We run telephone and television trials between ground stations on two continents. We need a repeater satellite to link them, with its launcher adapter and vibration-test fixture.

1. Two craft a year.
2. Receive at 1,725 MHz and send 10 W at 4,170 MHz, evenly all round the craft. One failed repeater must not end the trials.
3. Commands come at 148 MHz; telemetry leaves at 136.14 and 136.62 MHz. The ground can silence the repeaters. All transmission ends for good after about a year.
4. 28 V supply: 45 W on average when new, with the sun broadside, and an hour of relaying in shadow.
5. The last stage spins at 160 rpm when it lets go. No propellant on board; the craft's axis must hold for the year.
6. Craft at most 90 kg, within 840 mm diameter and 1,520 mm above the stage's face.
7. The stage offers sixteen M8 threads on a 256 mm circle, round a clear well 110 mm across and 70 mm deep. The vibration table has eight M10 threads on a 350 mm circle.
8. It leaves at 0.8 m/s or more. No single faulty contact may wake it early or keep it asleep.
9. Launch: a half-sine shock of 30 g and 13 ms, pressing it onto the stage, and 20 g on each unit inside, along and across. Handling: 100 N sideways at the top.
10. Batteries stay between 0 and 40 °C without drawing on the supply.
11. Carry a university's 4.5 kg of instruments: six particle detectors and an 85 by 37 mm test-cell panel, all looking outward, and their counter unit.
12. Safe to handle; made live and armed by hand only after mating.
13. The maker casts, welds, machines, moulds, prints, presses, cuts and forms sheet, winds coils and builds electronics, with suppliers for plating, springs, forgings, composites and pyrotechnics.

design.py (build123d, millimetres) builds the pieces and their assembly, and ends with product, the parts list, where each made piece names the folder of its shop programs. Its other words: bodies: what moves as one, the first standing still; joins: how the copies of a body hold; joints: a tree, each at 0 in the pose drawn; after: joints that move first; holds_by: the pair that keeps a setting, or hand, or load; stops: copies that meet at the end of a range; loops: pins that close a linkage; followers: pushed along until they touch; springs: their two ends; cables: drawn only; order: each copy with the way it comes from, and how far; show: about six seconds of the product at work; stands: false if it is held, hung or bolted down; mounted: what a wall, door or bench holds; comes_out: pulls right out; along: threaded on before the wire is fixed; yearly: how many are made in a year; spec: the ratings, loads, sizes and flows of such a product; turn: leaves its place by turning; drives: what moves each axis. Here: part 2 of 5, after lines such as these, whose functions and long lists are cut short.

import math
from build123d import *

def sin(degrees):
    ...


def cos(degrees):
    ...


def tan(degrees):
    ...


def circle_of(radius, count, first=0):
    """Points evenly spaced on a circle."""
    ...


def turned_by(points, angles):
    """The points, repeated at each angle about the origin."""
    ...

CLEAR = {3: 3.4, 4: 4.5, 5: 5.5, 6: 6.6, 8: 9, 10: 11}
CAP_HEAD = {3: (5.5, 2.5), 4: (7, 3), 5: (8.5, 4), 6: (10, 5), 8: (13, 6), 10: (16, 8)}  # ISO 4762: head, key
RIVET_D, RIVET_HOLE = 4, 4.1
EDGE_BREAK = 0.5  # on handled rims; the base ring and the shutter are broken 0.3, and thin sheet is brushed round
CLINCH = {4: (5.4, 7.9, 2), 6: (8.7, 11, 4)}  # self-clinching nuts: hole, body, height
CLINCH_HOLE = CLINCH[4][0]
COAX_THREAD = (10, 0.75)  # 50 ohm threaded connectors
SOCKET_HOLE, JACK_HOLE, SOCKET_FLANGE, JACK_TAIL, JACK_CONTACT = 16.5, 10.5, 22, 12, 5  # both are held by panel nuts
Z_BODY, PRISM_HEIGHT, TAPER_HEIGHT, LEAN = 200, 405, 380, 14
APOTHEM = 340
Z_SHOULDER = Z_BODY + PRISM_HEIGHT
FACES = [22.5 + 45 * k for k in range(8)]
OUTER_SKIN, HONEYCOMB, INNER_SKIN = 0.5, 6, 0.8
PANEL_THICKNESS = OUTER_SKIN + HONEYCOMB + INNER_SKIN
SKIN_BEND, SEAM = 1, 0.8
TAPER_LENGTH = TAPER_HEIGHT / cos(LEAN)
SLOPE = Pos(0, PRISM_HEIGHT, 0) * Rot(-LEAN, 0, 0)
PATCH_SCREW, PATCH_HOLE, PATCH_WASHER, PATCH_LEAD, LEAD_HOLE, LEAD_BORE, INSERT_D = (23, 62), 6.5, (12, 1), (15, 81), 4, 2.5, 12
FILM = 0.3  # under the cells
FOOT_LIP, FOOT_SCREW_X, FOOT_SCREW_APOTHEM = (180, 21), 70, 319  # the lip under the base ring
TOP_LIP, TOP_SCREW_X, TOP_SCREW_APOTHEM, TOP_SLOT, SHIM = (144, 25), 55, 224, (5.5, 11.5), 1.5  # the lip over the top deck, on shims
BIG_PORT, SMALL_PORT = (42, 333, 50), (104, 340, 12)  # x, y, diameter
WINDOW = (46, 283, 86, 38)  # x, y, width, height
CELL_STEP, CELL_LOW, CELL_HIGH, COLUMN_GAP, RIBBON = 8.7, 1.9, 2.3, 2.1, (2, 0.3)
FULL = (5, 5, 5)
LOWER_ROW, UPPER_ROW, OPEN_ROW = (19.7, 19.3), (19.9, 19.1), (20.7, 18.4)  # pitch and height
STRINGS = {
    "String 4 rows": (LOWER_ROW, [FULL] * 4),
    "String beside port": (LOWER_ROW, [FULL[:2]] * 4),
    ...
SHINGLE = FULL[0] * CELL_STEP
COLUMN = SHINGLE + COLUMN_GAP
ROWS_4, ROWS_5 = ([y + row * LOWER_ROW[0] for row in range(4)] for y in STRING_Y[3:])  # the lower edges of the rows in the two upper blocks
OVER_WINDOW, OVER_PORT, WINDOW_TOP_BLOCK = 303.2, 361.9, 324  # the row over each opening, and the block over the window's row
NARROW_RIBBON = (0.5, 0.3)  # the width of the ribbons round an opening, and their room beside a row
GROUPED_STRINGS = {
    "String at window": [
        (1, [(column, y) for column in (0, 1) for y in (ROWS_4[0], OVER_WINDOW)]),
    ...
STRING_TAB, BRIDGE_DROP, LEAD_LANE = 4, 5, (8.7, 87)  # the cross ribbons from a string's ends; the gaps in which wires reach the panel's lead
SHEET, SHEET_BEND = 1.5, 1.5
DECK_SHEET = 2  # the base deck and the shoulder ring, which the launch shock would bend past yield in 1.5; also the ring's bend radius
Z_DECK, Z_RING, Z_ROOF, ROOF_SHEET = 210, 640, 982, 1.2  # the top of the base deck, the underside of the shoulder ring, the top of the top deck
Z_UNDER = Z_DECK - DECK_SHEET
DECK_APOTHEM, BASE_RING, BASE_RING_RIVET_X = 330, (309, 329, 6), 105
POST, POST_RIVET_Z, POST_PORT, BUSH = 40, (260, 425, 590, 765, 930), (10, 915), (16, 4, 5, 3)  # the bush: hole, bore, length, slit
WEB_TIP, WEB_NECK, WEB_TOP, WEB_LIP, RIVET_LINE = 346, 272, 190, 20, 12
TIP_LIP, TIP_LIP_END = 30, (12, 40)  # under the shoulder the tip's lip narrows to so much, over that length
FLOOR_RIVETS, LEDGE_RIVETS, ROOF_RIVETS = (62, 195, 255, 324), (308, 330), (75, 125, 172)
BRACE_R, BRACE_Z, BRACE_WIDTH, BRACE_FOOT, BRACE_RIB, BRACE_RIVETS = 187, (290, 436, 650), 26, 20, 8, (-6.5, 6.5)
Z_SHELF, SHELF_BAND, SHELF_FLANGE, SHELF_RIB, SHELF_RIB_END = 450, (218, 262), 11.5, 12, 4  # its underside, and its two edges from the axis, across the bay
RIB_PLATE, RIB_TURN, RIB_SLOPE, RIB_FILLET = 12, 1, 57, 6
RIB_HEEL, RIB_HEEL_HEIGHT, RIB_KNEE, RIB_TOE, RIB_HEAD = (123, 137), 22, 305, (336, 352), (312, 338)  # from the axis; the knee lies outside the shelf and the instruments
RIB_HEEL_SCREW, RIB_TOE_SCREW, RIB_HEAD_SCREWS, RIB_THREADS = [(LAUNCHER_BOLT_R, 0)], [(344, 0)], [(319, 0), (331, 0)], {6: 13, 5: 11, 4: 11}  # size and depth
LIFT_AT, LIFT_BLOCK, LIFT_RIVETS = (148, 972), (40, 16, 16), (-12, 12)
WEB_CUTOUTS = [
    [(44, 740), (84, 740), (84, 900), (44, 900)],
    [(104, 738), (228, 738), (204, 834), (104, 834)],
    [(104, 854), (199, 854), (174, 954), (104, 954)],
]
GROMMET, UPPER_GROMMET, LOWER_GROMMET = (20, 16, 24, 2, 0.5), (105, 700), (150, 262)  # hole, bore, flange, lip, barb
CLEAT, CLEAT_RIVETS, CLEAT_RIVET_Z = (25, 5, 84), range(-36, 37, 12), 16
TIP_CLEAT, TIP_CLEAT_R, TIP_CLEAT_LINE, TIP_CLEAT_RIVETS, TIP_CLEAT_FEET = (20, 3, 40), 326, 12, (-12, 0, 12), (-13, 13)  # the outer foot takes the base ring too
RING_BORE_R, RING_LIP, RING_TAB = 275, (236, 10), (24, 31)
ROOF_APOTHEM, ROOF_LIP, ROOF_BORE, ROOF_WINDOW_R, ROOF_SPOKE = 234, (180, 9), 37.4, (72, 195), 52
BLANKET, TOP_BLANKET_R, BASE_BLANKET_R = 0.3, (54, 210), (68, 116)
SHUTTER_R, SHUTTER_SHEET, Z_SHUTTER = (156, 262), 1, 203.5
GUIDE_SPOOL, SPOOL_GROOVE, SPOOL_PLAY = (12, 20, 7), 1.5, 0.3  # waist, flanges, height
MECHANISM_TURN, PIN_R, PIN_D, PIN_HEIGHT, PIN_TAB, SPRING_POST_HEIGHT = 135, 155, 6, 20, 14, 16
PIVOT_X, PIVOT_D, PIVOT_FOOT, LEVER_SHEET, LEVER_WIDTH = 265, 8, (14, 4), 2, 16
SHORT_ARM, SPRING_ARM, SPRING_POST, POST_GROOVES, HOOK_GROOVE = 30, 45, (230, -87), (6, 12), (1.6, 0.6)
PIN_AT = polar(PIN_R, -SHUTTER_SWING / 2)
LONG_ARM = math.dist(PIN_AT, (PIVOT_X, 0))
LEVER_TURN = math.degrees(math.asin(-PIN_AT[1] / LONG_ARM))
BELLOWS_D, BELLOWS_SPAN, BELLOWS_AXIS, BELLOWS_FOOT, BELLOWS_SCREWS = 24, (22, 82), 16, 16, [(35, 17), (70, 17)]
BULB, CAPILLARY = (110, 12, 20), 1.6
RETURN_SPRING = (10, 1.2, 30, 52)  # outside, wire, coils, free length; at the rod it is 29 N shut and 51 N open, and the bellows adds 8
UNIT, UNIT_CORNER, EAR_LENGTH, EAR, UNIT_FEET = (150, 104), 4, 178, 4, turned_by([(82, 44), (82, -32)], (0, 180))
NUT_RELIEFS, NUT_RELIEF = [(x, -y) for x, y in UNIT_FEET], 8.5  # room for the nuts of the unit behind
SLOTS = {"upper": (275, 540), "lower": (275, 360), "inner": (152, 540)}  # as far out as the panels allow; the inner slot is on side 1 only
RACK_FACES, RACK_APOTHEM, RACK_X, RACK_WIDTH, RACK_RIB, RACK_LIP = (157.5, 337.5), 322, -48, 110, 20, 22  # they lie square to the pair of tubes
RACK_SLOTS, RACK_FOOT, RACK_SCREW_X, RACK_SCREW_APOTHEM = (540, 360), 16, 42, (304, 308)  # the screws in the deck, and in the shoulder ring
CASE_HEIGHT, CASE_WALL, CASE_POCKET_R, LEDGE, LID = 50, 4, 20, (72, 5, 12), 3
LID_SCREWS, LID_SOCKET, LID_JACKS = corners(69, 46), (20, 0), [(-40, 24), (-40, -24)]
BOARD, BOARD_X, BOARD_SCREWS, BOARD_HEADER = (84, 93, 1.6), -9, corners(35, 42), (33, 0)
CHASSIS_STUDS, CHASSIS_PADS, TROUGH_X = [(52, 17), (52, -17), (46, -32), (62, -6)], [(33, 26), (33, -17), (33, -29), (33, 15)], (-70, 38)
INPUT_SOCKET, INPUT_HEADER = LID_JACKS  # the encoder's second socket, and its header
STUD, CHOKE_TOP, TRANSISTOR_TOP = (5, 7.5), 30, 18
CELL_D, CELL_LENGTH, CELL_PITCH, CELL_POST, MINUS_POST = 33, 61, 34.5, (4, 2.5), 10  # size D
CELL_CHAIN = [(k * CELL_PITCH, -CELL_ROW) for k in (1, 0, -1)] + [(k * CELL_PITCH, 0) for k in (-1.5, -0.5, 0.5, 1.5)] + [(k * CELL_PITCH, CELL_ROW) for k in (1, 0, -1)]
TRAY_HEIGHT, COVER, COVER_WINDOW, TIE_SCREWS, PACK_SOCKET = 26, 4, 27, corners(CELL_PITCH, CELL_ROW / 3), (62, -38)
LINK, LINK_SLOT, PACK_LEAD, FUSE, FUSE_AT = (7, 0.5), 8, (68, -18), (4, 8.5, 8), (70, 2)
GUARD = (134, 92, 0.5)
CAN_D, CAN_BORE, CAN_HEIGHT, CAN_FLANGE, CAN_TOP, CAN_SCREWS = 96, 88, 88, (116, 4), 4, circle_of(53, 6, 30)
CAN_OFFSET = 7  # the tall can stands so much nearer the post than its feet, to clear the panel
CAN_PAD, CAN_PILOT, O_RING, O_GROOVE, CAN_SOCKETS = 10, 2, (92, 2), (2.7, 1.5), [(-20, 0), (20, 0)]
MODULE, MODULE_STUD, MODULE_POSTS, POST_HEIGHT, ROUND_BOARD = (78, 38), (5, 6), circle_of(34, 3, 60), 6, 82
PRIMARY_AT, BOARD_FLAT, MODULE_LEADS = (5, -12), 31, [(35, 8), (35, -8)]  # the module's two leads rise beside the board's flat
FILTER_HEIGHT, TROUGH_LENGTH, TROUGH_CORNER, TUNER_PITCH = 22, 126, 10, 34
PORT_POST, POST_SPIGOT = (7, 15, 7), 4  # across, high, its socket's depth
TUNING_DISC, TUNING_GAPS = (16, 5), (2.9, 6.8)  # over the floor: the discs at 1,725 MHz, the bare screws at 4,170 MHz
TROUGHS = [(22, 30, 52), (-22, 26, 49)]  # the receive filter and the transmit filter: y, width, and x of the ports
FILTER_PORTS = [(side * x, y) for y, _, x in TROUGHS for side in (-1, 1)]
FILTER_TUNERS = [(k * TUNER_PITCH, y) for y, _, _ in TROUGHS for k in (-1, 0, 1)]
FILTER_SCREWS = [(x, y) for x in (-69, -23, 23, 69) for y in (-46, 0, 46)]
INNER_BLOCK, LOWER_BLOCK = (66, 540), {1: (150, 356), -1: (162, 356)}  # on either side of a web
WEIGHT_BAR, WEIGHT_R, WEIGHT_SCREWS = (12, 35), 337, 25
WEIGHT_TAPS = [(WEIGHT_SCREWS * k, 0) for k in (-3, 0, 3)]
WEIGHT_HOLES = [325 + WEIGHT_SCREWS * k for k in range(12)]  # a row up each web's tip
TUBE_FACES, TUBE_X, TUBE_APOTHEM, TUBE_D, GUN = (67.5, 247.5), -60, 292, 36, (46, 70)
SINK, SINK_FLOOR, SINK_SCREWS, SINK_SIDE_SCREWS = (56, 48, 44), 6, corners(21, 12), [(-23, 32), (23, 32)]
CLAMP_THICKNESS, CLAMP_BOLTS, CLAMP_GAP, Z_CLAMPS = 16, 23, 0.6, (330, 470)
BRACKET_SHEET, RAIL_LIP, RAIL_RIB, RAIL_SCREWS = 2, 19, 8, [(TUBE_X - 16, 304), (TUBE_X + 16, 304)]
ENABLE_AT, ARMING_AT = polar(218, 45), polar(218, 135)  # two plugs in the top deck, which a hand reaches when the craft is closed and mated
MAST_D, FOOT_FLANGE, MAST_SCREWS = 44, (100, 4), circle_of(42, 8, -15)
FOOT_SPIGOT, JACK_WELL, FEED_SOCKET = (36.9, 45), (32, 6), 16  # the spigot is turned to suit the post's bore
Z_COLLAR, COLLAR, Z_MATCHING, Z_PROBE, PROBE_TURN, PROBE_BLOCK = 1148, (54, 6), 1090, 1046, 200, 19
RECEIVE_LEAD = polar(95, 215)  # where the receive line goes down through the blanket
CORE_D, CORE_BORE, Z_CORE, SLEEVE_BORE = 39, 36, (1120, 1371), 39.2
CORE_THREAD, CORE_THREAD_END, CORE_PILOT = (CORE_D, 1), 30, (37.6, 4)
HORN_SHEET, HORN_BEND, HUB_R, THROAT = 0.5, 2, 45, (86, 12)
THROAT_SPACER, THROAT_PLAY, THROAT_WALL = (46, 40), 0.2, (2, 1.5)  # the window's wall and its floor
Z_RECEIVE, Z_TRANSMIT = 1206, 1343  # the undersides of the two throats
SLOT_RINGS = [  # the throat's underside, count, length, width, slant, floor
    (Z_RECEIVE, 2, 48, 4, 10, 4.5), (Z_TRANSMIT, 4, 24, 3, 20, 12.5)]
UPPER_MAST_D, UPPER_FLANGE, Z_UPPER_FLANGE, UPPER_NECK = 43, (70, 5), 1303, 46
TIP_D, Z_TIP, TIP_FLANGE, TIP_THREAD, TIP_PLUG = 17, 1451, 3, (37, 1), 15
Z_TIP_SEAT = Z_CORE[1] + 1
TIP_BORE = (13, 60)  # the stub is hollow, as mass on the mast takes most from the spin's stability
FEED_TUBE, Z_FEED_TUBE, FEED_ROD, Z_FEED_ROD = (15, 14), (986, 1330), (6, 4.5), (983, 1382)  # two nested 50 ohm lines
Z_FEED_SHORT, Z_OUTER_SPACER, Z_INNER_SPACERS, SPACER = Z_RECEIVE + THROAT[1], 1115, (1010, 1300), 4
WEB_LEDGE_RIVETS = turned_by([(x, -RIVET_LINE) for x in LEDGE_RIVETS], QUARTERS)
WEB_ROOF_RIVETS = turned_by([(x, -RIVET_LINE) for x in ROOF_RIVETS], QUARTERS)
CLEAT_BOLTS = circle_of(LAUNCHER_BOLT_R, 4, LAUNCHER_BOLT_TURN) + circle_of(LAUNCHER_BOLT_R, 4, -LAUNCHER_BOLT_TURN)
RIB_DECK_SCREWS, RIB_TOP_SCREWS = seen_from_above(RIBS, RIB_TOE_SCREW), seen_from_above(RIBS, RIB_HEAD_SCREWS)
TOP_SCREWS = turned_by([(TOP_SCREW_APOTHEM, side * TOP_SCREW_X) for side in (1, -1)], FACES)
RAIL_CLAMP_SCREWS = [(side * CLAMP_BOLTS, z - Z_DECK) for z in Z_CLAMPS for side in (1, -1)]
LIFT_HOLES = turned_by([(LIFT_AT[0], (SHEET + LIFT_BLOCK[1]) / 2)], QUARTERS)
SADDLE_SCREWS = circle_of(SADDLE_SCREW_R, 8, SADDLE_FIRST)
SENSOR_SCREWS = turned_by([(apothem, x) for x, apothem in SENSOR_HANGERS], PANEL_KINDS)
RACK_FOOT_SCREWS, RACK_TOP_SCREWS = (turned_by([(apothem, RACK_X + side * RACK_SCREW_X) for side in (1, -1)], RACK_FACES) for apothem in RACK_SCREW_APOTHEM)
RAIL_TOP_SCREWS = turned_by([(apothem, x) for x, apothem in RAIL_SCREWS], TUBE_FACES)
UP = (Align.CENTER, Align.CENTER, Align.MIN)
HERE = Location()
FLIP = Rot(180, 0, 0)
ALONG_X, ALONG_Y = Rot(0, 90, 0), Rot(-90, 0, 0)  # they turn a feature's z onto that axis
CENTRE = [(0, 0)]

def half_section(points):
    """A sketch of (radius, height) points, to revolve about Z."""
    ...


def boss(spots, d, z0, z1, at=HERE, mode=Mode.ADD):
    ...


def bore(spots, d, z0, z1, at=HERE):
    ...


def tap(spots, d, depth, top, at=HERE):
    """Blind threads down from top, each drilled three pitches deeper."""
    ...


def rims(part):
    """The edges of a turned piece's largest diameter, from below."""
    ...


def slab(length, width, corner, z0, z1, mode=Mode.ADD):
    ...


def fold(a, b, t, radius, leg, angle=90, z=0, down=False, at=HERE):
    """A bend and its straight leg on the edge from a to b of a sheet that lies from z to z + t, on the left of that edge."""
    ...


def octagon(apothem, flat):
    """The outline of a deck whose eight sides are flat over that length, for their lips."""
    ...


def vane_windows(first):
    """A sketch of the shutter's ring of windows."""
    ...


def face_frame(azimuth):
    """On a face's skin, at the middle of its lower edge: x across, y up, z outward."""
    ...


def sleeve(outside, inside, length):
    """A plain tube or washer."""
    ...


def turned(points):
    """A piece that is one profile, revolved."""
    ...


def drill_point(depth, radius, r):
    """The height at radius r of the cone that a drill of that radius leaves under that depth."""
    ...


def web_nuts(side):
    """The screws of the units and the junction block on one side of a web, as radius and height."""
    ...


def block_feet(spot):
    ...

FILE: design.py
def make_web():
    """One arm of the cross. Drawn flat: x is the radius, y the height above the table; its lips rise along z."""
    bend, leg = SHEET + SHEET_BEND, WEB_LIP - SHEET / 2 - SHEET_BEND
    root, tip, floor, ledge, roof = POST / 2 + bend, WEB_TIP - bend, Z_DECK + bend, Z_RING - bend, Z_ROOF - ROOF_SHEET - bend
    slant = [(WEB_NECK - 14, Z_RING + 50), (WEB_TOP + 2, roof - 18)]
    lips = [
        ((root, roof - 25), (root, floor + 25)), ((FLOOR_RIVETS[0] - 14, floor), (FLOOR_RIVETS[0] + 14, floor)),
        ((FLOOR_RIVETS[1] - 14, floor), (FLOOR_RIVETS[-1] + 14, floor)), ((LEDGE_RIVETS[1] + 8, ledge), (WEB_NECK + 10, ledge)),
        slant, ((WEB_TOP - 8, roof), (root + 7, roof))]
    with BuildPart() as part:
        with BuildSketch() as plan:
            Polygon((root, floor), (tip, floor), (tip, ledge), (WEB_NECK, ledge), (WEB_NECK, Z_RING + 15), *slant, (WEB_TOP - 4, roof), (root, roof), align=None)
            fillet(plan.vertices().sort_by_distance((WEB_NECK, ledge, 0))[0], 2)
        extrude(amount=SHEET)
        for a, b in lips:
            fold(a, b, SHEET, SHEET_BEND, leg)
        end, edge, (narrow, run) = ledge - bend, TIP_LIP + SHEET / 2, TIP_LIP_END
        fold((tip, floor + bend), (tip, end), SHEET, SHEET_BEND, edge - bend)
        with BuildSketch(Plane.YZ.offset(tip)):
            Polygon((end - run, edge), (end, narrow + SHEET / 2), (end, edge), align=None)
        extrude(amount=bend, mode=Mode.SUBTRACT)
        with BuildSketch() as cutouts:
            for outline in WEB_CUTOUTS:
                Polygon(*outline, align=None)
            fillet(cutouts.vertices(), 14)
        extrude(amount=SHEET, mode=Mode.SUBTRACT)
        blocks = [foot for spot in (INNER_BLOCK, *LOWER_BLOCK.values()) for foot in block_feet(spot)]
        bore(web_nuts(1) + web_nuts(-1) + blocks, CLINCH_HOLE, 0, SHEET)
        bore([(WEIGHT_R, z) for z in WEIGHT_HOLES], CLEAR[4], 0, SHEET)
        bore([UPPER_GROMMET, LOWER_GROMMET], GROMMET[0], 0, SHEET)
        bore([(CLEAT_BOLTS[0][0] + x, Z_DECK + CLEAT_RIVET_Z) for x in CLEAT_RIVETS], RIVET_HOLE, 0, SHEET)
        bore([(TIP_CLEAT_R + x, Z_DECK + TIP_CLEAT_LINE) for x in TIP_CLEAT_RIVETS], RIVET_HOLE, 0, SHEET)
        bore([(BRACE_R + BRACE_FOOT / 2, z + rise) for z in BRACE_Z for rise in BRACE_RIVETS] + [(LIFT_AT[0] + x, LIFT_AT[1]) for x in LIFT_RIVETS], RIVET_HOLE, 0, SHEET)
        line = -RIVET_LINE - SHEET / 2
        bore([(line, z) for z in POST_RIVET_Z], RIVET_HOLE, 0, root, ALONG_X)
        for radii, y in ((FLOOR_RIVETS, floor - bend), (LEDGE_RIVETS, ledge), (ROOF_RIVETS, roof)):
            bore([(x, line) for x in radii], RIVET_HOLE, y, y + bend, ALONG_Y)
        bore([(MAST_SCREWS[0][0], MAST_SCREWS[0][1] - SHEET / 2)], CLINCH_HOLE, roof, roof + bend, ALONG_Y)
    return part.part


def make_web_brace():
    """Ties two neighbouring webs together across their bay, between the units. Drawn flat: z points away from the post."""
    half, setback = (BRACE_R - SHEET / 2) * sin(45), 2 * BRACKET_SHEET * tan(22.5)
    end, edge = half - setback, BRACE_WIDTH / 2
    with BuildPart() as part:
        Box(2 * end, BRACE_WIDTH, BRACKET_SHEET, align=UP)
        fold((BRACE_FOOT - end, -edge), (end - BRACE_FOOT, -edge), BRACKET_SHEET, BRACKET_SHEET, BRACE_RIB)
        for turn in (Rot(0, 0, 0), Rot(0, 0, 180)):
            fold((end, -edge), (end, edge), BRACKET_SHEET, BRACKET_SHEET, BRACE_FOOT - setback, 45, at=turn)
            bore([(BRACE_FOOT / 2, y) for y in BRACE_RIVETS], RIVET_HOLE, 0, BRACKET_SHEET, turn * Pos(half, 0, 0) * Rot(0, -45, 0))
    return part.part


def make_shelf():
    """A ribbed strut across a bay, half way up the webs' tips: the four make a ring. Its flanges lie on the upper units' feet, under their screws."""
    (r, z), bend = SLOTS["upper"], SHEET + SHEET_BEND
    root, end = SHEET / 2 + EAR + bend, r + UNIT[1] / 2
    inner, outer = (edge / cos(45) for edge in SHELF_BAND)
    one, other = ([r + side * y for x, y in UNIT_FEET if x < 0] for side in (1, -1))
    a, b = min(one) - 8, min(other) - 8
    with BuildPart() as part:
        with BuildSketch():
            Polygon((a, root), (end, root), (end, outer - end), (outer - end, end), (root, end), (root, b), (inner - b, b), (a, inner - a), align=None)
        extrude(amount=SHEET)
        fold((a, root), (end, root), SHEET, SHEET_BEND, SHELF_FLANGE)
        fold((root, end), (root, b), SHEET, SHEET_BEND, SHELF_FLANGE)
        step = SHELF_RIB_END
        fold((end - step, outer - end + step), (outer - end + step, end - step), SHEET, SHEET_BEND, SHELF_RIB, down=True)
        fold((inner - b + step, b - step), (a - step, inner - a + step), SHEET, SHEET_BEND, SHELF_RIB, down=True)
        height = z - UNIT_FEET[0][0] - Z_SHELF
        bore([(x, -height) for x in one], CLEAR[4], 0, root, ALONG_Y)
        bore([(-height, y) for y in other], CLEAR[4], 0, root, ALONG_X)
    return part.part


def make_corner_rib():
    """Carries base ring and shoulder ring between two webs, where tubes, racks and instruments hang, on a strut from the launcher ring.
    Drawn flat: x is the radius, y the height above the table."""
    (heel, instep), (leg, toe), slope = RIB_HEEL, RIB_TOE, tan(RIB_SLOPE)
    knee, fork = (Z_DECK + (RIB_KNEE - r) * slope for r in RIB_HEEL)
    ankle = Z_DECK + RIB_HEEL_HEIGHT
    hollows = [(RIB_KNEE, fork), (RIB_KNEE, knee), (heel + RIB_HEEL_HEIGHT / slope, ankle)]
    with BuildPart() as part:
        with BuildSketch() as plan:
            Polygon((heel, Z_DECK), (instep, Z_DECK), hollows[0], (leg, Z_DECK), (toe, Z_DECK), (toe, knee),
                    (RIB_HEAD[1], Z_RING), (RIB_HEAD[0], Z_RING), *hollows[1:], (heel, ankle), align=None)
            fillet([plan.vertices().sort_by_distance((x, y, 0))[0] for x, y in hollows], RIB_FILLET)
        extrude(amount=RIB_PLATE / 2, both=True)
        tap(RIB_HEEL_SCREW, 6, RIB_THREADS[6], -Z_DECK, ALONG_Y * FLIP)
        tap(RIB_TOE_SCREW, 5, RIB_THREADS[5], -Z_DECK, ALONG_Y * FLIP)
        tap(RIB_HEAD_SCREWS, 4, RIB_THREADS[4], Z_RING, ALONG_Y)
    return part.part


def make_rack():
    """A channel from the deck to the shoulder ring, close behind a panel, for two units. Drawn flat: y is the height above the deck, and z points at the post."""
    half, bend = RACK_WIDTH / 2, SHEET + SHEET_BEND
    top, (under, over) = Z_RING - Z_DECK - bend, (RACK_APOTHEM - apothem for apothem in RACK_SCREW_APOTHEM)
    with BuildPart() as part:
        with Locations((0, bend, 0)):
            Box(RACK_WIDTH, top - bend, SHEET, align=(Align.CENTER, Align.MIN, Align.MIN))
        fold((half - bend, top), (bend - half, top), SHEET, SHEET_BEND, RACK_LIP)
        fold((half, 2 * bend), (half, top - bend), SHEET, SHEET_BEND, RACK_RIB)
        fold((-half, top - bend), (-half, 2 * bend), SHEET, SHEET_BEND, RACK_RIB)
        screws = (-RACK_SCREW_X, RACK_SCREW_X)
        for x in screws:
            fold((x - RACK_FOOT / 2, bend), (x + RACK_FOOT / 2, bend), SHEET, SHEET_BEND, RACK_LIP)
        bore([(x, -under) for x in screws], CLINCH_HOLE, 0, bend, ALONG_Y)
        bore([(x, -over) for x in screws], CLINCH_HOLE, top, top + bend, ALONG_Y)
        bore([(-y, z - Z_DECK + x) for z in RACK_SLOTS for x, y in UNIT_FEET], CLINCH_HOLE, 0, SHEET)
    return part.part


def make_lifting_block():
    """Under the top deck, for an M8 eye bolt of the lifting sling; its top is z = 0."""
    length, width, height = LIFT_BLOCK
    with BuildPart() as part:
        Box(length, width, height, align=(Align.CENTER, Align.CENTER, Align.MAX))
        bore(CENTRE, 8, -height, 0)
        bore([(x, Z_ROOF - ROOF_SHEET - LIFT_AT[1]) for x in LIFT_RIVETS], RIVET_HOLE, -width, width, ALONG_Y)
    return part.part


def angle_bar(leg, wall, length):
    with BuildSketch(Plane.YZ) as section:
        Polygon((0, 0), (leg, 0), (leg, wall), (wall, wall), (wall, leg), (0, leg), align=None)
    extrude(section.sketch, length / 2, both=True)


def make_tip_cleat():
    """Angle that ties a web's tip to the base ring, across from the web's own lip."""
    wall = TIP_CLEAT[1]
    with BuildPart() as part:
        angle_bar(*TIP_CLEAT)
        bore([(x, TIP_CLEAT_LINE) for x in TIP_CLEAT_FEET], RIVET_HOLE, 0, wall)
        bore([(x, -TIP_CLEAT_LINE) for x in TIP_CLEAT_RIVETS], RIVET_HOLE, 0, wall, ALONG_Y)
    return part.part


def make_cleat():
    """Angle on each side of a web, which leads its load into the launcher ring."""
    wall = CLEAT[1]
    with BuildPart() as part:
        angle_bar(*CLEAT)
        bore([(0, CLEAT_BOLTS[0][1] - SHEET / 2)], CLINCH[6][0], 0, wall)
        bore([(x, -CLEAT_RIVET_Z) for x in CLEAT_RIVETS], RIVET_HOLE, 0, wall, ALONG_Y)
    return part.part

def make_shoulder_ring():
    """Its lips lean with the taper and back the panels; a tab on each takes the panel's middle screw."""
    bend = 2 * DECK_SHEET
    apothem = APOTHEM - (Z_RING + bend - Z_SHOULDER) * tan(LEAN) - (PANEL_THICKNESS + bend) / cos(LEAN)
    lip_root = (Z_RING + bend - Z_SHOULDER + (PANEL_THICKNESS + bend) * sin(LEAN)) / cos(LEAN)
    outline = octagon(apothem, RING_LIP[0])
    with BuildPart() as part:
        with BuildSketch():
            Polygon(*outline, align=None)
            Circle(RING_BORE_R, mode=Mode.SUBTRACT)
        extrude(amount=DECK_SHEET)
        for azimuth, a, b in zip(FACES, outline[::2], outline[1::2]):
            fold(a, b, DECK_SHEET, DECK_SHEET, RING_LIP[1], 90 + LEAN)
            behind = Pos(0, 0, -Z_RING) * face_frame(azimuth) * SLOPE * Pos(0, 0, -PANEL_THICKNESS - DECK_SHEET)
            with Locations(behind * Pos(PATCH_SCREW[0], lip_root + 1)):
                Box(*RING_TAB, DECK_SHEET, align=(Align.CENTER, Align.MIN, Align.MIN))
            bore([PATCH_SCREW], CLINCH_HOLE, 0, DECK_SHEET, behind)
        bore(WEB_LEDGE_RIVETS, RIVET_HOLE, 0, DECK_SHEET)
        bore(SADDLE_SCREWS, CLINCH_HOLE, 0, DECK_SHEET)
        bore(SENSOR_SCREWS + RAIL_TOP_SCREWS + RACK_TOP_SCREWS + RIB_TOP_SCREWS, CLEAR[4], 0, DECK_SHEET)
    return part.part


def make_top_deck():
    """Closes the narrow end; its lips, turned down, are the top ring."""
    outline = octagon(ROOF_APOTHEM - 2 * ROOF_SHEET, ROOF_LIP[0])
    with BuildPart() as part:
        with BuildSketch():
            Polygon(*outline, align=None)
        extrude(amount=ROOF_SHEET)
        for a, b in zip(outline[::2], outline[1::2]):
            fold(a, b, ROOF_SHEET, ROOF_SHEET, ROOF_LIP[1], down=True)
        with BuildSketch() as windows:
            Circle(ROOF_WINDOW_R[1])
            Circle(ROOF_WINDOW_R[0], mode=Mode.SUBTRACT)
            for angle in (0, 90):
                Rectangle(2 * ROOF_APOTHEM, ROOF_SPOKE, angle, mode=Mode.SUBTRACT)
            fillet(windows.vertices(), 12)
        extrude(amount=ROOF_SHEET, mode=Mode.SUBTRACT)
        bore(CENTRE, ROOF_BORE, 0, ROOF_SHEET)
        bore(LIFT_HOLES, CLEAR[8], 0, ROOF_SHEET)
        bore([ENABLE_AT, ARMING_AT], SOCKET_HOLE, 0, ROOF_SHEET)
        bore(MAST_SCREWS[::2], CLEAR[4], 0, ROOF_SHEET)  # their nuts are in the webs
        bore(WEB_ROOF_RIVETS, RIVET_HOLE, 0, ROOF_SHEET)
        bore(TOP_SCREWS + MAST_SCREWS[1::2], CLINCH_HOLE, 0, ROOF_SHEET)
    return part.part


def make_top_blanket():
    """Aluminised polyester film."""
    with BuildPart() as part:
        with BuildSketch():
            RegularPolygon(TOP_BLANKET_R[1], 8, major_radius=False)
            Circle(TOP_BLANKET_R[0], mode=Mode.SUBTRACT)
        extrude(amount=BLANKET)
        bore(WEB_ROOF_RIVETS, 10, 0, BLANKET)
        bore(LIFT_HOLES, 22, 0, BLANKET)
        bore([RECEIVE_LEAD], BUSH[0], 0, BLANKET)
        bore([ENABLE_AT, ARMING_AT], SOCKET_FLANGE + 4, 0, BLANKET)
    return part.part


def make_base_blanket():
    """Aluminised polyester film inside the launcher ring."""
    return sleeve(2 * BASE_BLANKET_R[1], 2 * BASE_BLANKET_R[0], BLANKET)


def make_balance_weight(length):
    with BuildPart() as part:
        Box(length, *WEIGHT_BAR, align=UP)
        tap(WEIGHT_TAPS, 4, 11, 0, FLIP)
    return part.part


# ---------------------------------------------------------------- solar panels
def half_width(up_the_taper, depth):
    """Half a face's width, at that depth under the outer surface."""
    return (APOTHEM - up_the_taper * sin(LEAN) - depth) * tan(22.5) - SEAM / 2


def openings(kind, z0, z1):
    """The instruments' openings in a panel of that kind."""
    if kind == "port":
        for x, y, d in (BIG_PORT, SMALL_PORT):
            bore([(x, y)], d, z0, z1)
    if kind == "window":
        with BuildSketch(Plane.XY.offset(z0)) as window:
            with Locations(WINDOW[:2]):
                RectangleRounded(*WINDOW[2:], 2)
        extrude(window.sketch, z1 - z0, mode=Mode.SUBTRACT)


def skin(kind, depth, t, bottom, top):
    """A skin of both faces of a panel, creased at the shoulder."""
    knee, back = (depth + t + SKIN_BEND) * tan(LEAN / 2), -depth - t
    wide, narrow = half_width(0, -back), half_width(top, -back)
    with BuildSketch(Plane.XY.offset(back)) as lower:
        Polygon((-wide, bottom), (wide, bottom), (wide, PRISM_HEIGHT - knee), (-wide, PRISM_HEIGHT - knee), align=None)
    extrude(lower.sketch, t)
    fold((wide, PRISM_HEIGHT - knee), (-wide, PRISM_HEIGHT - knee), t, SKIN_BEND, 0, LEAN, back, down=True)
    with BuildSketch(Plane(SLOPE).offset(back)) as upper:
        Polygon((-wide, knee), (wide, knee), (narrow, top), (-narrow, top), align=None)
    extrude(upper.sketch, t)
    openings(kind, back, -depth)
    bore([PATCH_SCREW], PATCH_HOLE, back, -depth, SLOPE)
    bore([PATCH_LEAD], LEAD_HOLE, back, -depth, SLOPE)


def make_outer_skin(kind):
    with BuildPart() as part:
        skin(kind, 0, OUTER_SKIN, 0, TAPER_LENGTH)
    return part.part


def make_inner_skin(kind):
    """The lip under the base ring places the panel; the one over the top deck lies on shims, and has slots."""
    ring, roof = Z_UNDER - BASE_RING[2] - Z_BODY, Z_ROOF + SHIM - Z_BODY
    bottom = ring + SKIN_BEND
    top = (roof - SKIN_BEND - PRISM_HEIGHT + (PANEL_THICKNESS + SKIN_BEND) * sin(LEAN)) / cos(LEAN)
    with BuildPart() as part:
        skin(kind, OUTER_SKIN + HONEYCOMB, INNER_SKIN, bottom, top)
        fold((-FOOT_LIP[0] / 2, bottom), (FOOT_LIP[0] / 2, bottom), INNER_SKIN, SKIN_BEND, FOOT_LIP[1], 90, -PANEL_THICKNESS, down=True)
        fold((TOP_LIP[0] / 2, top), (-TOP_LIP[0] / 2, top), INNER_SKIN, SKIN_BEND, TOP_LIP[1], 90 - LEAN, -PANEL_THICKNESS, down=True, at=SLOPE)
        bore([(side * FOOT_SCREW_X, APOTHEM - FOOT_SCREW_APOTHEM) for side in (1, -1)], CLEAR[4], 0, ring, ALONG_Y)
        with BuildSketch(Plane(ALONG_Y).offset(roof)):
            with Locations(*[(side * TOP_SCREW_X, APOTHEM - TOP_SCREW_APOTHEM) for side in (1, -1)]):
                SlotOverall(TOP_SLOT[1], TOP_SLOT[0], 90)
        extrude(amount=INNER_SKIN, mode=Mode.SUBTRACT)
    return part.part


def make_lower_core(kind):
    with BuildPart() as part:
        with Locations((0, 2, -OUTER_SKIN - HONEYCOMB)):
            Box(2 * half_width(0, PANEL_THICKNESS), PRISM_HEIGHT - 3.5, HONEYCOMB, align=(Align.CENTER, Align.MIN, Align.MIN))
        openings(kind, -PANEL_THICKNESS, 0)
    return part.part


def make_lead_bush():
    """Lines the hole by which the strings' lead passes the panel."""
    return sleeve(LEAD_HOLE - 0.1, LEAD_BORE, PANEL_THICKNESS)


def make_upper_core():
    low, high = 1.5, TAPER_LENGTH - 1
    wide, narrow = half_width(low, PANEL_THICKNESS), half_width(high, PANEL_THICKNESS)
    with BuildPart() as part:
        with BuildSketch(Plane.XY.offset(-OUTER_SKIN - HONEYCOMB)):
            Polygon((-wide, low), (wide, low), (narrow, high), (-narrow, high), align=None)
        extrude(amount=HONEYCOMB)
        bore([PATCH_SCREW], INSERT_D + 0.2, -PANEL_THICKNESS, 0)
        bore([PATCH_LEAD], LEAD_HOLE, -PANEL_THICKNESS, 0)
    return part.part


def make_panel_insert():
    """Potted in the honeycomb, so that the middle screw doesn't crush it."""
    return sleeve(INSERT_D, PATCH_HOLE, HONEYCOMB)


def make_lower_film(kind):
    """Insulates the cells from the skin, and gives as the two expand."""
    with BuildPart() as part:
        with Locations((0, 0.5, 0)):
            Box(2 * half_width(0, 1), PRISM_HEIGHT - 1, FILM, align=(Align.CENTER, Align.MIN, Align.MIN))
        openings(kind, 0, FILM)
    return part.part


def make_upper_film():
    low, high = 0.5, TAPER_LENGTH
    wide, narrow = half_width(low, 1), half_width(high, 1)
    with BuildPart() as part:
        with BuildSketch():
            Polygon((-wide, low), (wide, low), (narrow, high), (-narrow, high), align=None)
        extrude(amount=FILM)
        bore([PATCH_SCREW], PATCH_WASHER[0] + 1, 0, FILM)
        bore([PATCH_LEAD], LEAD_HOLE, 0, FILM)
    return part.part


def string_size(name):
    (pitch, height), rows = STRINGS[name]
    return sum(rows[0]) * CELL_STEP + (len(rows[0]) - 1) * COLUMN_GAP, (len(rows) - 1) * pitch + height


def shingle(count, height):
    """So many cells in series, from the minus end at the origin toward +x."""
    with BuildPart() as part:
        with BuildSketch(Plane.XZ):
            teeth = [(CELL_STEP * (k + end), CELL_HIGH if end else CELL_LOW) for k in range(count) for end in (0, 1)]
            Polygon((0, 0), (count * CELL_STEP, 0), *teeth[::-1], align=None)
        extrude(amount=height / 2, both=True)
    return part.part


def make_string(name):
    """Shingles of solar cells, about their middle, plus toward +x: in series along a row, and the rows joined at both ends."""
    (pitch, height), rows = STRINGS[name]
    width, tall = string_size(name)
    shingles = []  # row, left edge, right edge, cells
    for row, counts in enumerate(rows):
        x = -width / 2
        for count in counts:
            if count > 0:
                shingles.append((row, x, x + count * CELL_STEP, count))
            x += abs(count) * CELL_STEP + (0 if count == -1 else COLUMN_GAP)
    middle = [row * pitch + (height - tall) / 2 for row in range(len(rows))]
    with BuildPart() as part:
        with BuildSketch():
            for row in range(len(rows)):
                own = [(left, right) for r, left, right, _ in shingles if r == row]
                for (_, right), (left, _) in zip(own, own[1:]):
                    with Locations(((right + left) / 2, middle[row] - BRIDGE_DROP * (left - right > CELL_STEP))):
                        Rectangle(left - right + 2, RIBBON[0])
                if row:
                    with Locations(*[(x, middle[row] - pitch / 2) for x in (own[0][0] + STRING_TAB, own[-1][1] - STRING_TAB)]):
                        Rectangle(RIBBON[0], pitch - height + 2)
        extrude(amount=RIBBON[1])
        for count in {s[3] for s in shingles}:
            cells = shingle(count, height)
            with Locations(*[(left, middle[row]) for row, left, _, n in shingles if n == count]):
                add(cells)
    return part.part


def tab(column, side):
    """Where ribbons meet the left or the right end of a shingle in that column."""
    return (column + 0.5) * COLUMN + side * (SHINGLE / 2 - STRING_TAB)


def ribbons_round(name):
    """The ribbons of a string at an opening, each from end to end."""
    (width, room), height = NARROW_RIBBON, LOWER_ROW[1]
    lane, foot = height / 2 + room + width / 2, ROWS_4[0] + height / 2

    def upright(x, low, high):
        return (x, low + height / 2), (x, high + height / 2)

    def abreast(y, under, over):
        """Puts a row's shingles of columns 0 and 1 in parallel: a ribbon under the row takes their left ends, and one over it their right ends."""
        y += height / 2
        teeth = [((tab(column, side), y), (tab(column, side), y + side * lane)) for column in (0, 1) for side in (-1, 1)]
        return teeth + [tuple((x, y + side * lane) for x in span) for side, span in ((-1, under), (1, over))]

    if name == "String at window":
        spans = (0, tab(1, -1)), (tab(0, 1), tab(2, -1))
        return [
            *abreast(ROWS_4[0], *spans), *abreast(OVER_WINDOW, *spans), upright(0, ROWS_4[0] - lane, OVER_WINDOW - lane),
            upright(tab(2, -1), ROWS_4[0], OVER_WINDOW + lane), upright(tab(2, 1), ROWS_4[0], ROWS_4[3])]
    return [
        upright(tab(0, -1), ROWS_4[0], OVER_PORT),
        *[((tab(0, 1), y + height / 2), (tab(1, -1), y + height / 2)) for y in (*ROWS_4[:3], OVER_PORT)],
        upright(tab(1, 1), ROWS_4[0], OVER_PORT), ((tab(1, 1), foot), (tab(2, -1), foot)), upright(tab(2, -1), ROWS_4[0], ROWS_4[3]),
        upright(tab(2, 1), ROWS_4[0], ROWS_5[3] + lane), *abreast(ROWS_5[3], (tab(-1, 1), tab(2, -1)), (tab(0, 1), tab(2, 1))), upright(tab(2, -1), OVER_PORT, ROWS_5[3]),
        *[upright(tab(-1, side), ROWS_5[0], ROWS_5[3]) for side in (1, -1)]]


def make_grouped_string(name):
    """The shingles round an opening, in the panel's x and y: four in parallel in each group, and the groups in series."""
    width, height = NARROW_RIBBON[0], LOWER_ROW[1]
    cells = shingle(FULL[0], height)
    with BuildPart() as part:
        with BuildSketch():
            for (x0, y0), (x1, y1) in ribbons_round(name):
                with Locations(((x0 + x1) / 2, (y0 + y1) / 2)):
                    Rectangle(x1 - x0 + width, y1 - y0 + width)
        extrude(amount=RIBBON[1])
        for way, spots in GROUPED_STRINGS[name]:
            with Locations(*[Pos((column + 0.5) * COLUMN - way * SHINGLE / 2, y + height / 2) * Rot(0, 0, 90 - 90 * way) for column, y in spots]):
                add(cells)
    return part.part


# ---------------------------------------------------------------- mast
def make_mast_foot():
    """The top deck is z = 0. Its bore is the receive line's outer conductor, shorted a quarter wave under the probe."""
    (flange, thickness), (spigot, depth), (well, floor) = FOOT_FLANGE, FOOT_SPIGOT, JACK_WELL
    top, seat, socket = Z_COLLAR - Z_ROOF, Z_CORE[0] - Z_ROOF, Z_FEED_TUBE[0] - Z_ROOF
    core, minor, relief, feed = CORE_D / 2, (CORE_D - CORE_THREAD[1]) / 2, seat + CORE_PILOT[1] - 0.5, FEED_TUBE[0] / 2 + 0.05
    with BuildPart() as part:
        revolve(half_section([
            (COAX_THREAD[0] / 2, -floor), (well / 2, -floor), (well / 2, -depth), (spigot / 2 - 1, -depth), (spigot / 2, 1 - depth), (spigot / 2, 0),
            (flange / 2, 0), (flange / 2, thickness), (MAST_D / 2, thickness), (MAST_D / 2, top), (core, top), (core, relief), (minor, relief), (minor, seat),
            (CORE_BORE / 2, seat), (CORE_BORE / 2, socket + FEED_SOCKET), (feed, socket + FEED_SOCKET), (feed, socket), (COAX_THREAD[0] / 2, socket)]), Axis.Z)
        chamfer(rims(part), EDGE_BREAK)
        bore(MAST_SCREWS, CLEAR[4], 0, thickness)
        bore([(Z_ROOF - Z_MATCHING, 0)], 4, -MAST_D, MAST_D, ALONG_X)
        bore([(Z_ROOF - Z_PROBE, 0)], COAX_THREAD[0], 0, MAST_D, Rot(0, 0, PROBE_TURN) * ALONG_X)
    return part.part


def make_cable_bush():
    """Lines the post's hole; its slit lets it onto the finished cable."""
    hole, inside, length, slit = BUSH
    with BuildPart() as part:
        boss(CENTRE, hole - 0.1, 0, length)
        bore(CENTRE, inside, 0, length)
        Box(hole, slit, length, align=(Align.MIN, Align.CENTER, Align.MIN), mode=Mode.SUBTRACT)
    return part.part


def make_slotted_tube():
    """The mast's core, hidden in the sleeves and screwed into its foot. A ring of slanted slots feeds each horn, with no polariser"""
    length, (pilot, lead) = Z_CORE[1] - Z_CORE[0], CORE_PILOT
    with BuildPart() as part:
        boss(CENTRE, pilot, 0, lead)
        boss(CENTRE, CORE_D, lead, length)
        bore(CENTRE, CORE_BORE, 0, length)
        bore(CENTRE, TIP_THREAD[0], length - TIP_PLUG - 2, length)
        for z, count, span, width, slant, floor in SLOT_RINGS:
            for k in range(count):
                with BuildSketch(Plane(Rot(0, 0, 360 * k / count) * Plane.YZ.offset(floor).location)):
                    with Locations((0, z + THROAT[1] / 2 - Z_CORE[0])):
                        SlotOverall(span, width, slant)
                extrude(amount=CORE_D, mode=Mode.SUBTRACT)
    return part.part


def make_lower_sleeve():
    top, hole = Z_RECEIVE - HORN_SHEET - Z_COLLAR, SLEEVE_BORE / 2
    return turned([(hole + 0.5, 0), (COLLAR[0] / 2, 0), (COLLAR[0] / 2, COLLAR[1]), (MAST_D / 2, COLLAR[1]), (MAST_D / 2, top), (hole, top), (hole, 0.5)])


def make_upper_sleeve():
    foot, hole = Z_RECEIVE + THROAT[1] + HORN_SHEET, SLEEVE_BORE / 2
    under, top, (flange, thickness) = Z_UPPER_FLANGE - foot, Z_TRANSMIT - HORN_SHEET - foot, UPPER_FLANGE
    with BuildPart() as part:
        revolve(half_section([
            (hole + 0.5, 0), (UPPER_MAST_D / 2, 0), (UPPER_MAST_D / 2, under), (flange / 2, under), (flange / 2, under + thickness),
            (UPPER_NECK / 2, under + thickness), (UPPER_NECK / 2, top), (hole, top), (hole, 0.5)]), Axis.Z)
        chamfer(rims(part), EDGE_BREAK)
    return part.part


def make_top_collar():
    return sleeve(MAST_D, SLEEVE_BORE, Z_TIP_SEAT - Z_TRANSMIT - THROAT[1] - HORN_SHEET)


def make_throat():
    """Polystyrene window between a horn's two discs. Its floor centres it on the silica ring, which is higher and bears the stack's clamping."""
    (wall, floor), hole, outside, top = THROAT_WALL, THROAT_SPACER[0] / 2 + 0.25, THROAT[0] / 2, THROAT[1] - THROAT_PLAY
    return turned([(hole, 0), (outside, 0), (outside, top), (outside - wall, top), (outside - wall, floor), (hole, floor)])


def horn_inside(outside):
    """The inner surface of a spun disc, corner by corner, from the points of its outer surface."""
    line = [Vector(SLEEVE_BORE / 2, 0), *[Vector(*p) for p in outside]]
    normals = [(b - a).normalized().rotate(Axis.Z, 90) for a, b in zip(line, line[1:])]
    mitres = [normals[0], *[(m + n) / (1 + m.dot(n)) for m, n in zip(normals, normals[1:])], normals[-1]]
    return [tuple(p + m * HORN_SHEET)[:2] for p, m in zip(line, mitres)]


def make_horn(outside):
    """A spun disc, its hub on z = 0, open toward +z."""
    outer, inner = [(SLEEVE_BORE / 2, 0), *outside], horn_inside(outside)
    with BuildPart() as part:
        with BuildSketch(Plane.XZ) as wall:
            Polygon(*outer, *inner[::-1], align=None)
            for k in range(1, len(outer) - 1):
                a, b, c = (Vector(*p) for p in outer[k - 1:k + 2])
                convex = (b - a).cross(c - b).Z > 0
                for corner, outward in ((outer[k], convex), (inner[k], not convex)):
                    fillet(wall.vertices().sort_by_distance((*corner, 0))[0], HORN_BEND + HORN_SHEET * outward)
        revolve(axis=Axis.Z)
    return part.part


def make_mast_tip():
    """The nut that clamps the stack of horns, and shorts the transmit line just above its slots."""
    top, thread, rod = Z_TIP - Z_TIP_SEAT, TIP_THREAD[0] / 2, FEED_ROD[0] / 2 + 0.05
    socket, hollow, floor = Z_FEED_ROD[1] - Z_TIP_SEAT, TIP_BORE[0] / 2, top - TIP_BORE[1]
    with BuildPart() as part:
        revolve(half_section([
            (rod, -TIP_PLUG), (thread - 0.8, -TIP_PLUG), (thread, 0.8 - TIP_PLUG), (thread, -2.5), (thread - 0.8, -2.5), (thread - 0.8, 0),
            (MAST_D / 2, 0), (MAST_D / 2, TIP_FLANGE), (TIP_D / 2, TIP_FLANGE), (TIP_D / 2, top - 1), (TIP_D / 2 - 1, top),
            (hollow, top), (hollow, floor), (0, drill_point(floor, hollow, 0)), (0, socket), (rod, socket)]), Axis.Z)
        chamfer(rims(part)[-1], EDGE_BREAK)
        bore(circle_of(14, 2), 4, -TIP_PLUG, TIP_FLANGE)  # for a pin spanner, and to vent the lines
    return part.part


def make_feed_tube():
    return sleeve(*FEED_TUBE, Z_FEED_TUBE[1] - Z_FEED_TUBE[0])


def make_feed_rod():
    """The transmit line's inner conductor; its foot is reamed for the jack's contact."""
    with BuildPart() as part:
        boss(CENTRE, FEED_ROD[0], 0, Z_FEED_ROD[1] - Z_FEED_ROD[0])
        bore(CENTRE, FEED_ROD[1], 0, Z_FEED_ROD[1] - Z_FEED_ROD[0])
        bore(CENTRE, JACK_CONTACT, 0, JACK_TAIL)
    return part.part


def make_feed_short():
    """Ends the receive line just above its slots, where the current is greatest."""
    return sleeve(CORE_BORE - 0.1, FEED_TUBE[0] + 0.1, SPACER)


def make_outer_spacer():
    return sleeve(CORE_BORE - 0.2, FEED_TUBE[0] + 0.1, SPACER)


def make_inner_spacer():
    return sleeve(FEED_TUBE[1] - 0.2, FEED_ROD[0] + 0.1, SPACER)


# ---------------------------------------------------------------- thermal shutter
def make_shutter():
    with BuildPart() as part:
        with BuildSketch():
            Circle(SHUTTER_R[1])
            Circle(SHUTTER_R[0], mode=Mode.SUBTRACT)
            add(vane_windows(0), mode=Mode.SUBTRACT)
            with Locations(*turned_by([PIN_AT], [MECHANISM_TURN])):
                Circle(PIN_TAB / 2)
        extrude(amount=SHUTTER_SHEET)
        bore(turned_by([PIN_AT], [MECHANISM_TURN]), CLEAR[3], 0, SHUTTER_SHEET)
    return part.part


def make_shutter_guide():
    """A fixed spool in whose groove the shutter's outer or inner rim slides dry."""
    waist, flange, height = GUIDE_SPOOL
    low = Z_SHUTTER - Z_UNDER + height
    high, hole = low + SPOOL_GROOVE, CLEAR[4] / 2
    return turned([(hole, 0), (flange / 2, 0), (flange / 2, low), (waist / 2, low), (waist / 2, high), (flange / 2, high), (flange / 2, height), (hole, height)])


def make_shutter_pin():
    with BuildPart() as part:
        boss(CENTRE, PIN_D, 0, PIN_HEIGHT)
        chamfer(part.edges().sort_by(Axis.Z)[-1], 0.5)
        tap(CENTRE, 3, 7, 0, FLIP)
    return part.part


def make_spring_post():
    half, root = HOOK_GROOVE[0] / 2, PIN_D / 2 - HOOK_GROOVE[1]
    with BuildPart() as part:
        boss(CENTRE, PIN_D, 0, SPRING_POST_HEIGHT)
        for z in POST_GROOVES:  # for the spring's hook
            revolve(half_section([(root, z - half), (PIN_D, z - half), (PIN_D, z + half), (root, z + half)]), Axis.Z, mode=Mode.SUBTRACT)
        tap(CENTRE, 3, 7, 0, FLIP)
    return part.part


def make_lever_pivot():
    (foot, shoulder), hole, journal = PIVOT_FOOT, CLEAR[4] / 2, PIVOT_D / 2 - 0.03
    top = shoulder + LEVER_SHEET + 0.2
    return turned([(hole, 0), (foot / 2, 0), (foot / 2, shoulder), (journal, shoulder), (journal, top - 0.3), (journal - 0.3, top), (hole, top)])


def make_lever():
    """About its pivot; the bellows works at +x, the shutter's pin at -x."""
    with BuildPart() as part:
        with BuildSketch():
            with Locations(((SHORT_ARM - LONG_ARM) / 2, 0)):
                SlotCenterToCenter(SHORT_ARM + LONG_ARM + 2, LEVER_WIDTH)
            with Locations((1.5 - LONG_ARM, 0)):
                SlotCenterToCenter(5, PIN_D + 0.3, mode=Mode.SUBTRACT)
            with Locations((SHORT_ARM, 0)):
                SlotCenterToCenter(2, PIN_D + 0.3, mode=Mode.SUBTRACT)
        extrude(amount=LEVER_SHEET)
        bore(CENTRE, PIVOT_D, 0, LEVER_SHEET)
        bore([(-SPRING_ARM, 0)], CLEAR[3], 0, LEVER_SHEET)
    return part.part


SPRING_HOOK = (PIVOT_X - SPRING_ARM * cos(LEVER_TURN), -SPRING_ARM * sin(LEVER_TURN))
RETURN_FITTED = round(math.dist(SPRING_POST, SPRING_HOOK) - PIN_D, 1)


def make_return_spring():
    outside, wire = RETURN_SPRING[:2]
    return sleeve(outside, outside - 2 * wire, RETURN_FITTED)


def make_bellows():
    """The fixed part: the foot and the welded bellows. The rod's pin stands at the origin."""
    start, end = BELLOWS_SPAN
    with BuildPart() as part:
        with Locations((start + 4, -BELLOWS_FOOT / 2, 0)):
            Box(end - start - 6, BELLOWS_FOOT / 2 + BELLOWS_SCREWS[0][1] + 5, EAR, align=Align.MIN)
        with Locations((end - 12, 0, 0), (start + 10, 0, 0)):
            Box(8, BELLOWS_FOOT, BELLOWS_AXIS, align=UP)
        axis = Pos(0, 0, BELLOWS_AXIS) * ALONG_X
        boss(CENTRE, BELLOWS_D - 6, start, end, axis)
        for x in range(start + 16, end - 17, 4):
            boss(CENTRE, BELLOWS_D - 2, x, x + 2, axis)
        bore(CENTRE, PIN_D + 0.1, start, end - 20, axis)
        bore(BELLOWS_SCREWS, 4, 0, EAR)
    return part.part


def make_sensing_bulb():
    """Lies on a battery's tray. It is half full, so that liquid and vapour meet in its wick whether the bellows is warmer or colder."""
    with BuildPart() as part:
        Box(*BULB, align=UP)
    return part.part


def make_bellows_rod():
    with BuildPart() as part:
        boss(CENTRE, PIN_D, 0, BELLOWS_SPAN[1] - 20, Pos(0, 0, BELLOWS_AXIS) * ALONG_X)
        with Locations((0, 0, BELLOWS_AXIS)):
            Box(10, 10, 10)
        boss(CENTRE, PIN_D, PIVOT_FOOT[1] - 1, BELLOWS_AXIS)
    return part.part


# ---------------------------------------------------------------- equipment
def unit_body(height, width=UNIT[1], feet=HERE):
    """The block and the feet that all units share."""
    slab(EAR_LENGTH, width, UNIT_CORNER, 0, EAR)
    if height:
        slab(*UNIT, UNIT_CORNER, 0, height)
    bore(UNIT_FEET, CLEAR[4], 0, EAR, feet)
    bore(NUT_RELIEFS, NUT_RELIEF, 0, EAR, feet)


def make_case():
    """Shielded case: the board lies on two ledges, and four tapped holes in the thick end of the floor take the chokes and the charge resistors."""
    inside, (trough, ledge, corner) = (UNIT[0] - 2 * CASE_WALL, UNIT[1] - 2 * CASE_WALL), LEDGE
    with BuildPart() as part:
        unit_body(CASE_HEIGHT)
        slab(*inside, CASE_POCKET_R, EAR + ledge, CASE_HEIGHT, Mode.SUBTRACT)
        with BuildSketch(Plane.XY.offset(EAR)):
            with Locations((sum(TROUGH_X) / 2, 0)):
                RectangleRounded(TROUGH_X[1] - TROUGH_X[0], trough, corner)
        extrude(amount=ledge, mode=Mode.SUBTRACT)
        tap(LID_SCREWS, 3, 8, CASE_HEIGHT)
        bore([(BOARD_X + x, y) for x, y in BOARD_SCREWS], 3, 0, EAR + ledge)
        bore(CHASSIS_STUDS, STUD[0], 0, EAR + ledge)
    return part.part


def make_lid(jacks, sockets=1):
    with BuildPart() as part:
        slab(*UNIT, UNIT_CORNER, 0, LID)
        bore(LID_SCREWS, CLEAR[3], 0, LID)
        bore([LID_SOCKET, INPUT_SOCKET][:sockets], SOCKET_HOLE, 0, LID)
        if jacks:
            bore(LID_JACKS[:jacks], JACK_HOLE, 0, LID)
    return part.part


def make_board():
    with BuildPart() as part:
        Box(*BOARD, align=UP)
        bore(BOARD_SCREWS, 3.2, 0, BOARD[2])
    return part.part


def make_converter_board():
    with BuildPart() as part:
        boss(CENTRE, ROUND_BOARD, 0, BOARD[2])
        bore(MODULE_POSTS, 3.2, 0, BOARD[2])
        with Locations((BOARD_FLAT, 0, 0)):
            Box(ROUND_BOARD, ROUND_BOARD, BOARD[2], align=(Align.MIN, Align.CENTER, Align.MIN), mode=Mode.SUBTRACT)
    return part.part


def make_battery_tray():
    with BuildPart() as part:
        unit_body(TRAY_HEIGHT)
        bore(CELL_CHAIN, CELL_D + 0.4, EAR, TRAY_HEIGHT)  # the sleeved cells are bedded in silicone, which carries their heat
        tap(TIE_SCREWS, 3, 10, TRAY_HEIGHT)
    return part.part

def make_battery_cover():
    """Clamps the cells by their shoulders; the soldered links lie in its slots, below its face."""
    with BuildPart() as part:
        slab(*UNIT, UNIT_CORNER, 0, COVER)
        bore(CELL_CHAIN, COVER_WINDOW, 0, COVER)
        with BuildSketch():
            for a, b in zip(CELL_CHAIN, CELL_CHAIN[1:]):
                SlotCenterPoint((Vector(a) + Vector(b)) / 2, b, LINK_SLOT)
        extrude(amount=COVER, mode=Mode.SUBTRACT)
        bore(TIE_SCREWS, CLEAR[3], 0, COVER)
        bore([PACK_SOCKET], SOCKET_HOLE, 0, COVER)
        bore([PACK_LEAD], 6, 0, COVER)
    return part.part


def make_battery_guard():
    """Covers the links and the cells' tops."""
    with BuildPart() as part:
        slab(*GUARD[:2], UNIT_CORNER, 0, GUARD[2])
        bore(TIE_SCREWS, CAP_HEAD[3][0] + 1, 0, GUARD[2])
        bore([CELL_CHAIN[0], (CELL_CHAIN[-1][0] - MINUS_POST, CELL_CHAIN[-1][1])], 3, 0, GUARD[2])
        bore([PACK_LEAD], 8, 0, GUARD[2])
        bore([PACK_SOCKET], SOCKET_FLANGE + 2, 0, GUARD[2])
    return part.part


def make_cell_link():
    """From one cell's minus post, at the origin, to the next one's plus post."""
    with BuildPart() as part:
        with BuildSketch():
            with Locations(((CELL_PITCH - MINUS_POST) / 2, 0)):
                SlotCenterToCenter(CELL_PITCH - MINUS_POST, LINK[0])
        extrude(amount=LINK[1])
    return part.part


def make_can_base():
    groove, (width, depth) = O_RING[0] + O_RING[1], O_GROOVE
    with BuildPart() as part:
        unit_body(0, CAN_FLANGE[0] + 2, Pos(0, -CAN_OFFSET))
        boss(CENTRE, CAN_FLANGE[0], 0, CAN_PAD)
        boss(CENTRE, CAN_BORE - 0.2, 0, CAN_PAD + CAN_PILOT)
        revolve(half_section([((groove + side * width) / 2, z) for side, z in ((-1, CAN_PAD - depth), (1, CAN_PAD - depth), (1, CAN_PAD), (-1, CAN_PAD))]), Axis.Z, mode=Mode.SUBTRACT)
        bore(CAN_SCREWS, 4, 0, CAN_PAD)
        tap(CENTRE, MODULE_STUD[0], MODULE_STUD[1] + 1.5, CAN_PAD + CAN_PILOT)
    return part.part


def make_can():
    """Holds dry nitrogen round the tube's high voltage; it is shut in a glove box, at 1 bar."""
    (flange, thickness), inside = CAN_FLANGE, CAN_BORE / 2
    with BuildPart() as part:
        revolve(half_section([
            (inside + 0.5, 0), (flange / 2, 0), (flange / 2, thickness), (CAN_D / 2, thickness), (CAN_D / 2, CAN_HEIGHT - 1), (CAN_D / 2 - 1, CAN_HEIGHT),
            (0, CAN_HEIGHT), (0, CAN_HEIGHT - CAN_TOP), (inside, CAN_HEIGHT - CAN_TOP), (inside, 0.5)]), Axis.Z)
        bore(CAN_SCREWS, CLEAR[4], 0, thickness)
        bore(CAN_SOCKETS, SOCKET_HOLE, CAN_HEIGHT - CAN_TOP, CAN_HEIGHT)
    return part.part


def make_filter_block():
    """Two comb-line filters, each a trough with three tuning screws between two port posts: one ahead of the down-converter, and one behind the up-converter."""
    with BuildPart() as part:
        unit_body(FILTER_HEIGHT)
        with BuildSketch(Plane.XY.offset(EAR)):
            for y, width, _ in TROUGHS:
                with Locations((0, y)):
                    RectangleRounded(TROUGH_LENGTH, width, TROUGH_CORNER)
        extrude(amount=FILTER_HEIGHT, mode=Mode.SUBTRACT)
        bore(FILTER_PORTS, POST_SPIGOT, 0, EAR)
        tap(FILTER_SCREWS, 3, 8, FILTER_HEIGHT)
    return part.part


def make_port_post():
    """Stands in the trough's floor; the jack's contact enters its top, and its current couples to the first tuning screw."""
    (d, height, socket), spigot = PORT_POST, POST_SPIGOT / 2 - 0.03
    return turned([
        (0, 0.5 - EAR), (spigot - 0.3, 0.5 - EAR), (spigot, 0.8 - EAR), (spigot, 0), (d / 2, 0), (d / 2, height),
        (JACK_CONTACT / 2, height), (JACK_CONTACT / 2, height - socket), (0, height - socket)])


def make_filter_lid():
    with BuildPart() as part:
        slab(*UNIT, UNIT_CORNER, 0, LID)
        bore(FILTER_SCREWS, CLEAR[3], 0, LID)
        bore(FILTER_PORTS, JACK_HOLE, 0, LID)
        bore(FILTER_TUNERS, 5, 0, LID)
    return part.part


def make_tuning_disc():
    """On a tuning screw's end, it loads that resonator down to the received frequency."""
    return sleeve(TUNING_DISC[0], 5, TUNING_DISC[1])


def make_heat_sink():
    """Takes the collector's heat into the deck; the rail is screwed to its -y side."""
    with BuildPart() as part:
        Box(*SINK, align=UP)
        bore(CENTRE, TUBE_D + 0.2, SINK_FLOOR, SINK[2])
        tap(SINK_SCREWS, 4, 11, 0, FLIP)
        tap(SINK_SIDE_SCREWS, 4, 10, SINK[1] / 2, Rot(90, 0, 0))
    return part.part


def make_tube_clamp(hole):
    """Half of a split block, about the tube's axis: the cradle is tapped, and the cap is not."""
    with BuildPart() as part:
        with Locations((0, CLAMP_GAP / 2, 0)):
            Box(SINK[0], (SINK[1] - CLAMP_GAP) / 2, CLAMP_THICKNESS, align=(Align.CENTER, Align.MIN, Align.CENTER))
        bore(CENTRE, TUBE_D, -CLAMP_THICKNESS, CLAMP_THICKNESS)
        bore([(-CLAMP_BOLTS, 0), (CLAMP_BOLTS, 0)], hole, 0, SINK[1], ALONG_Y)
    return part.part


def make_tube_rail():
    """A channel from the heat sink to the shoulder ring. Drawn flat: y is the height above the deck."""
    half, top, ribs = SINK[0] / 2, Z_RING - Z_DECK - 2 * BRACKET_SHEET, Z_SHOULDER - Z_DECK - 5
    with BuildPart() as part:
        with Locations((0, 4, 0)):
            Box(SINK[0], top - 4, BRACKET_SHEET, align=(Align.CENTER, Align.MIN, Align.MIN))
        fold((half, top), (-half, top), BRACKET_SHEET, BRACKET_SHEET, RAIL_LIP, down=True)
        fold((half, 4), (half, ribs), BRACKET_SHEET, BRACKET_SHEET, RAIL_RIB)
        fold((-half, ribs), (-half, 4), BRACKET_SHEET, BRACKET_SHEET, RAIL_RIB)
        bore(SINK_SIDE_SCREWS + RAIL_CLAMP_SCREWS, CLEAR[4], 0, BRACKET_SHEET)
        bore([(x - TUBE_X, TUBE_APOTHEM + SINK[1] / 2 - apothem) for x, apothem in RAIL_SCREWS], CLINCH_HOLE, top, top + 2 * BRACKET_SHEET, ALONG_Y)
    return part.part
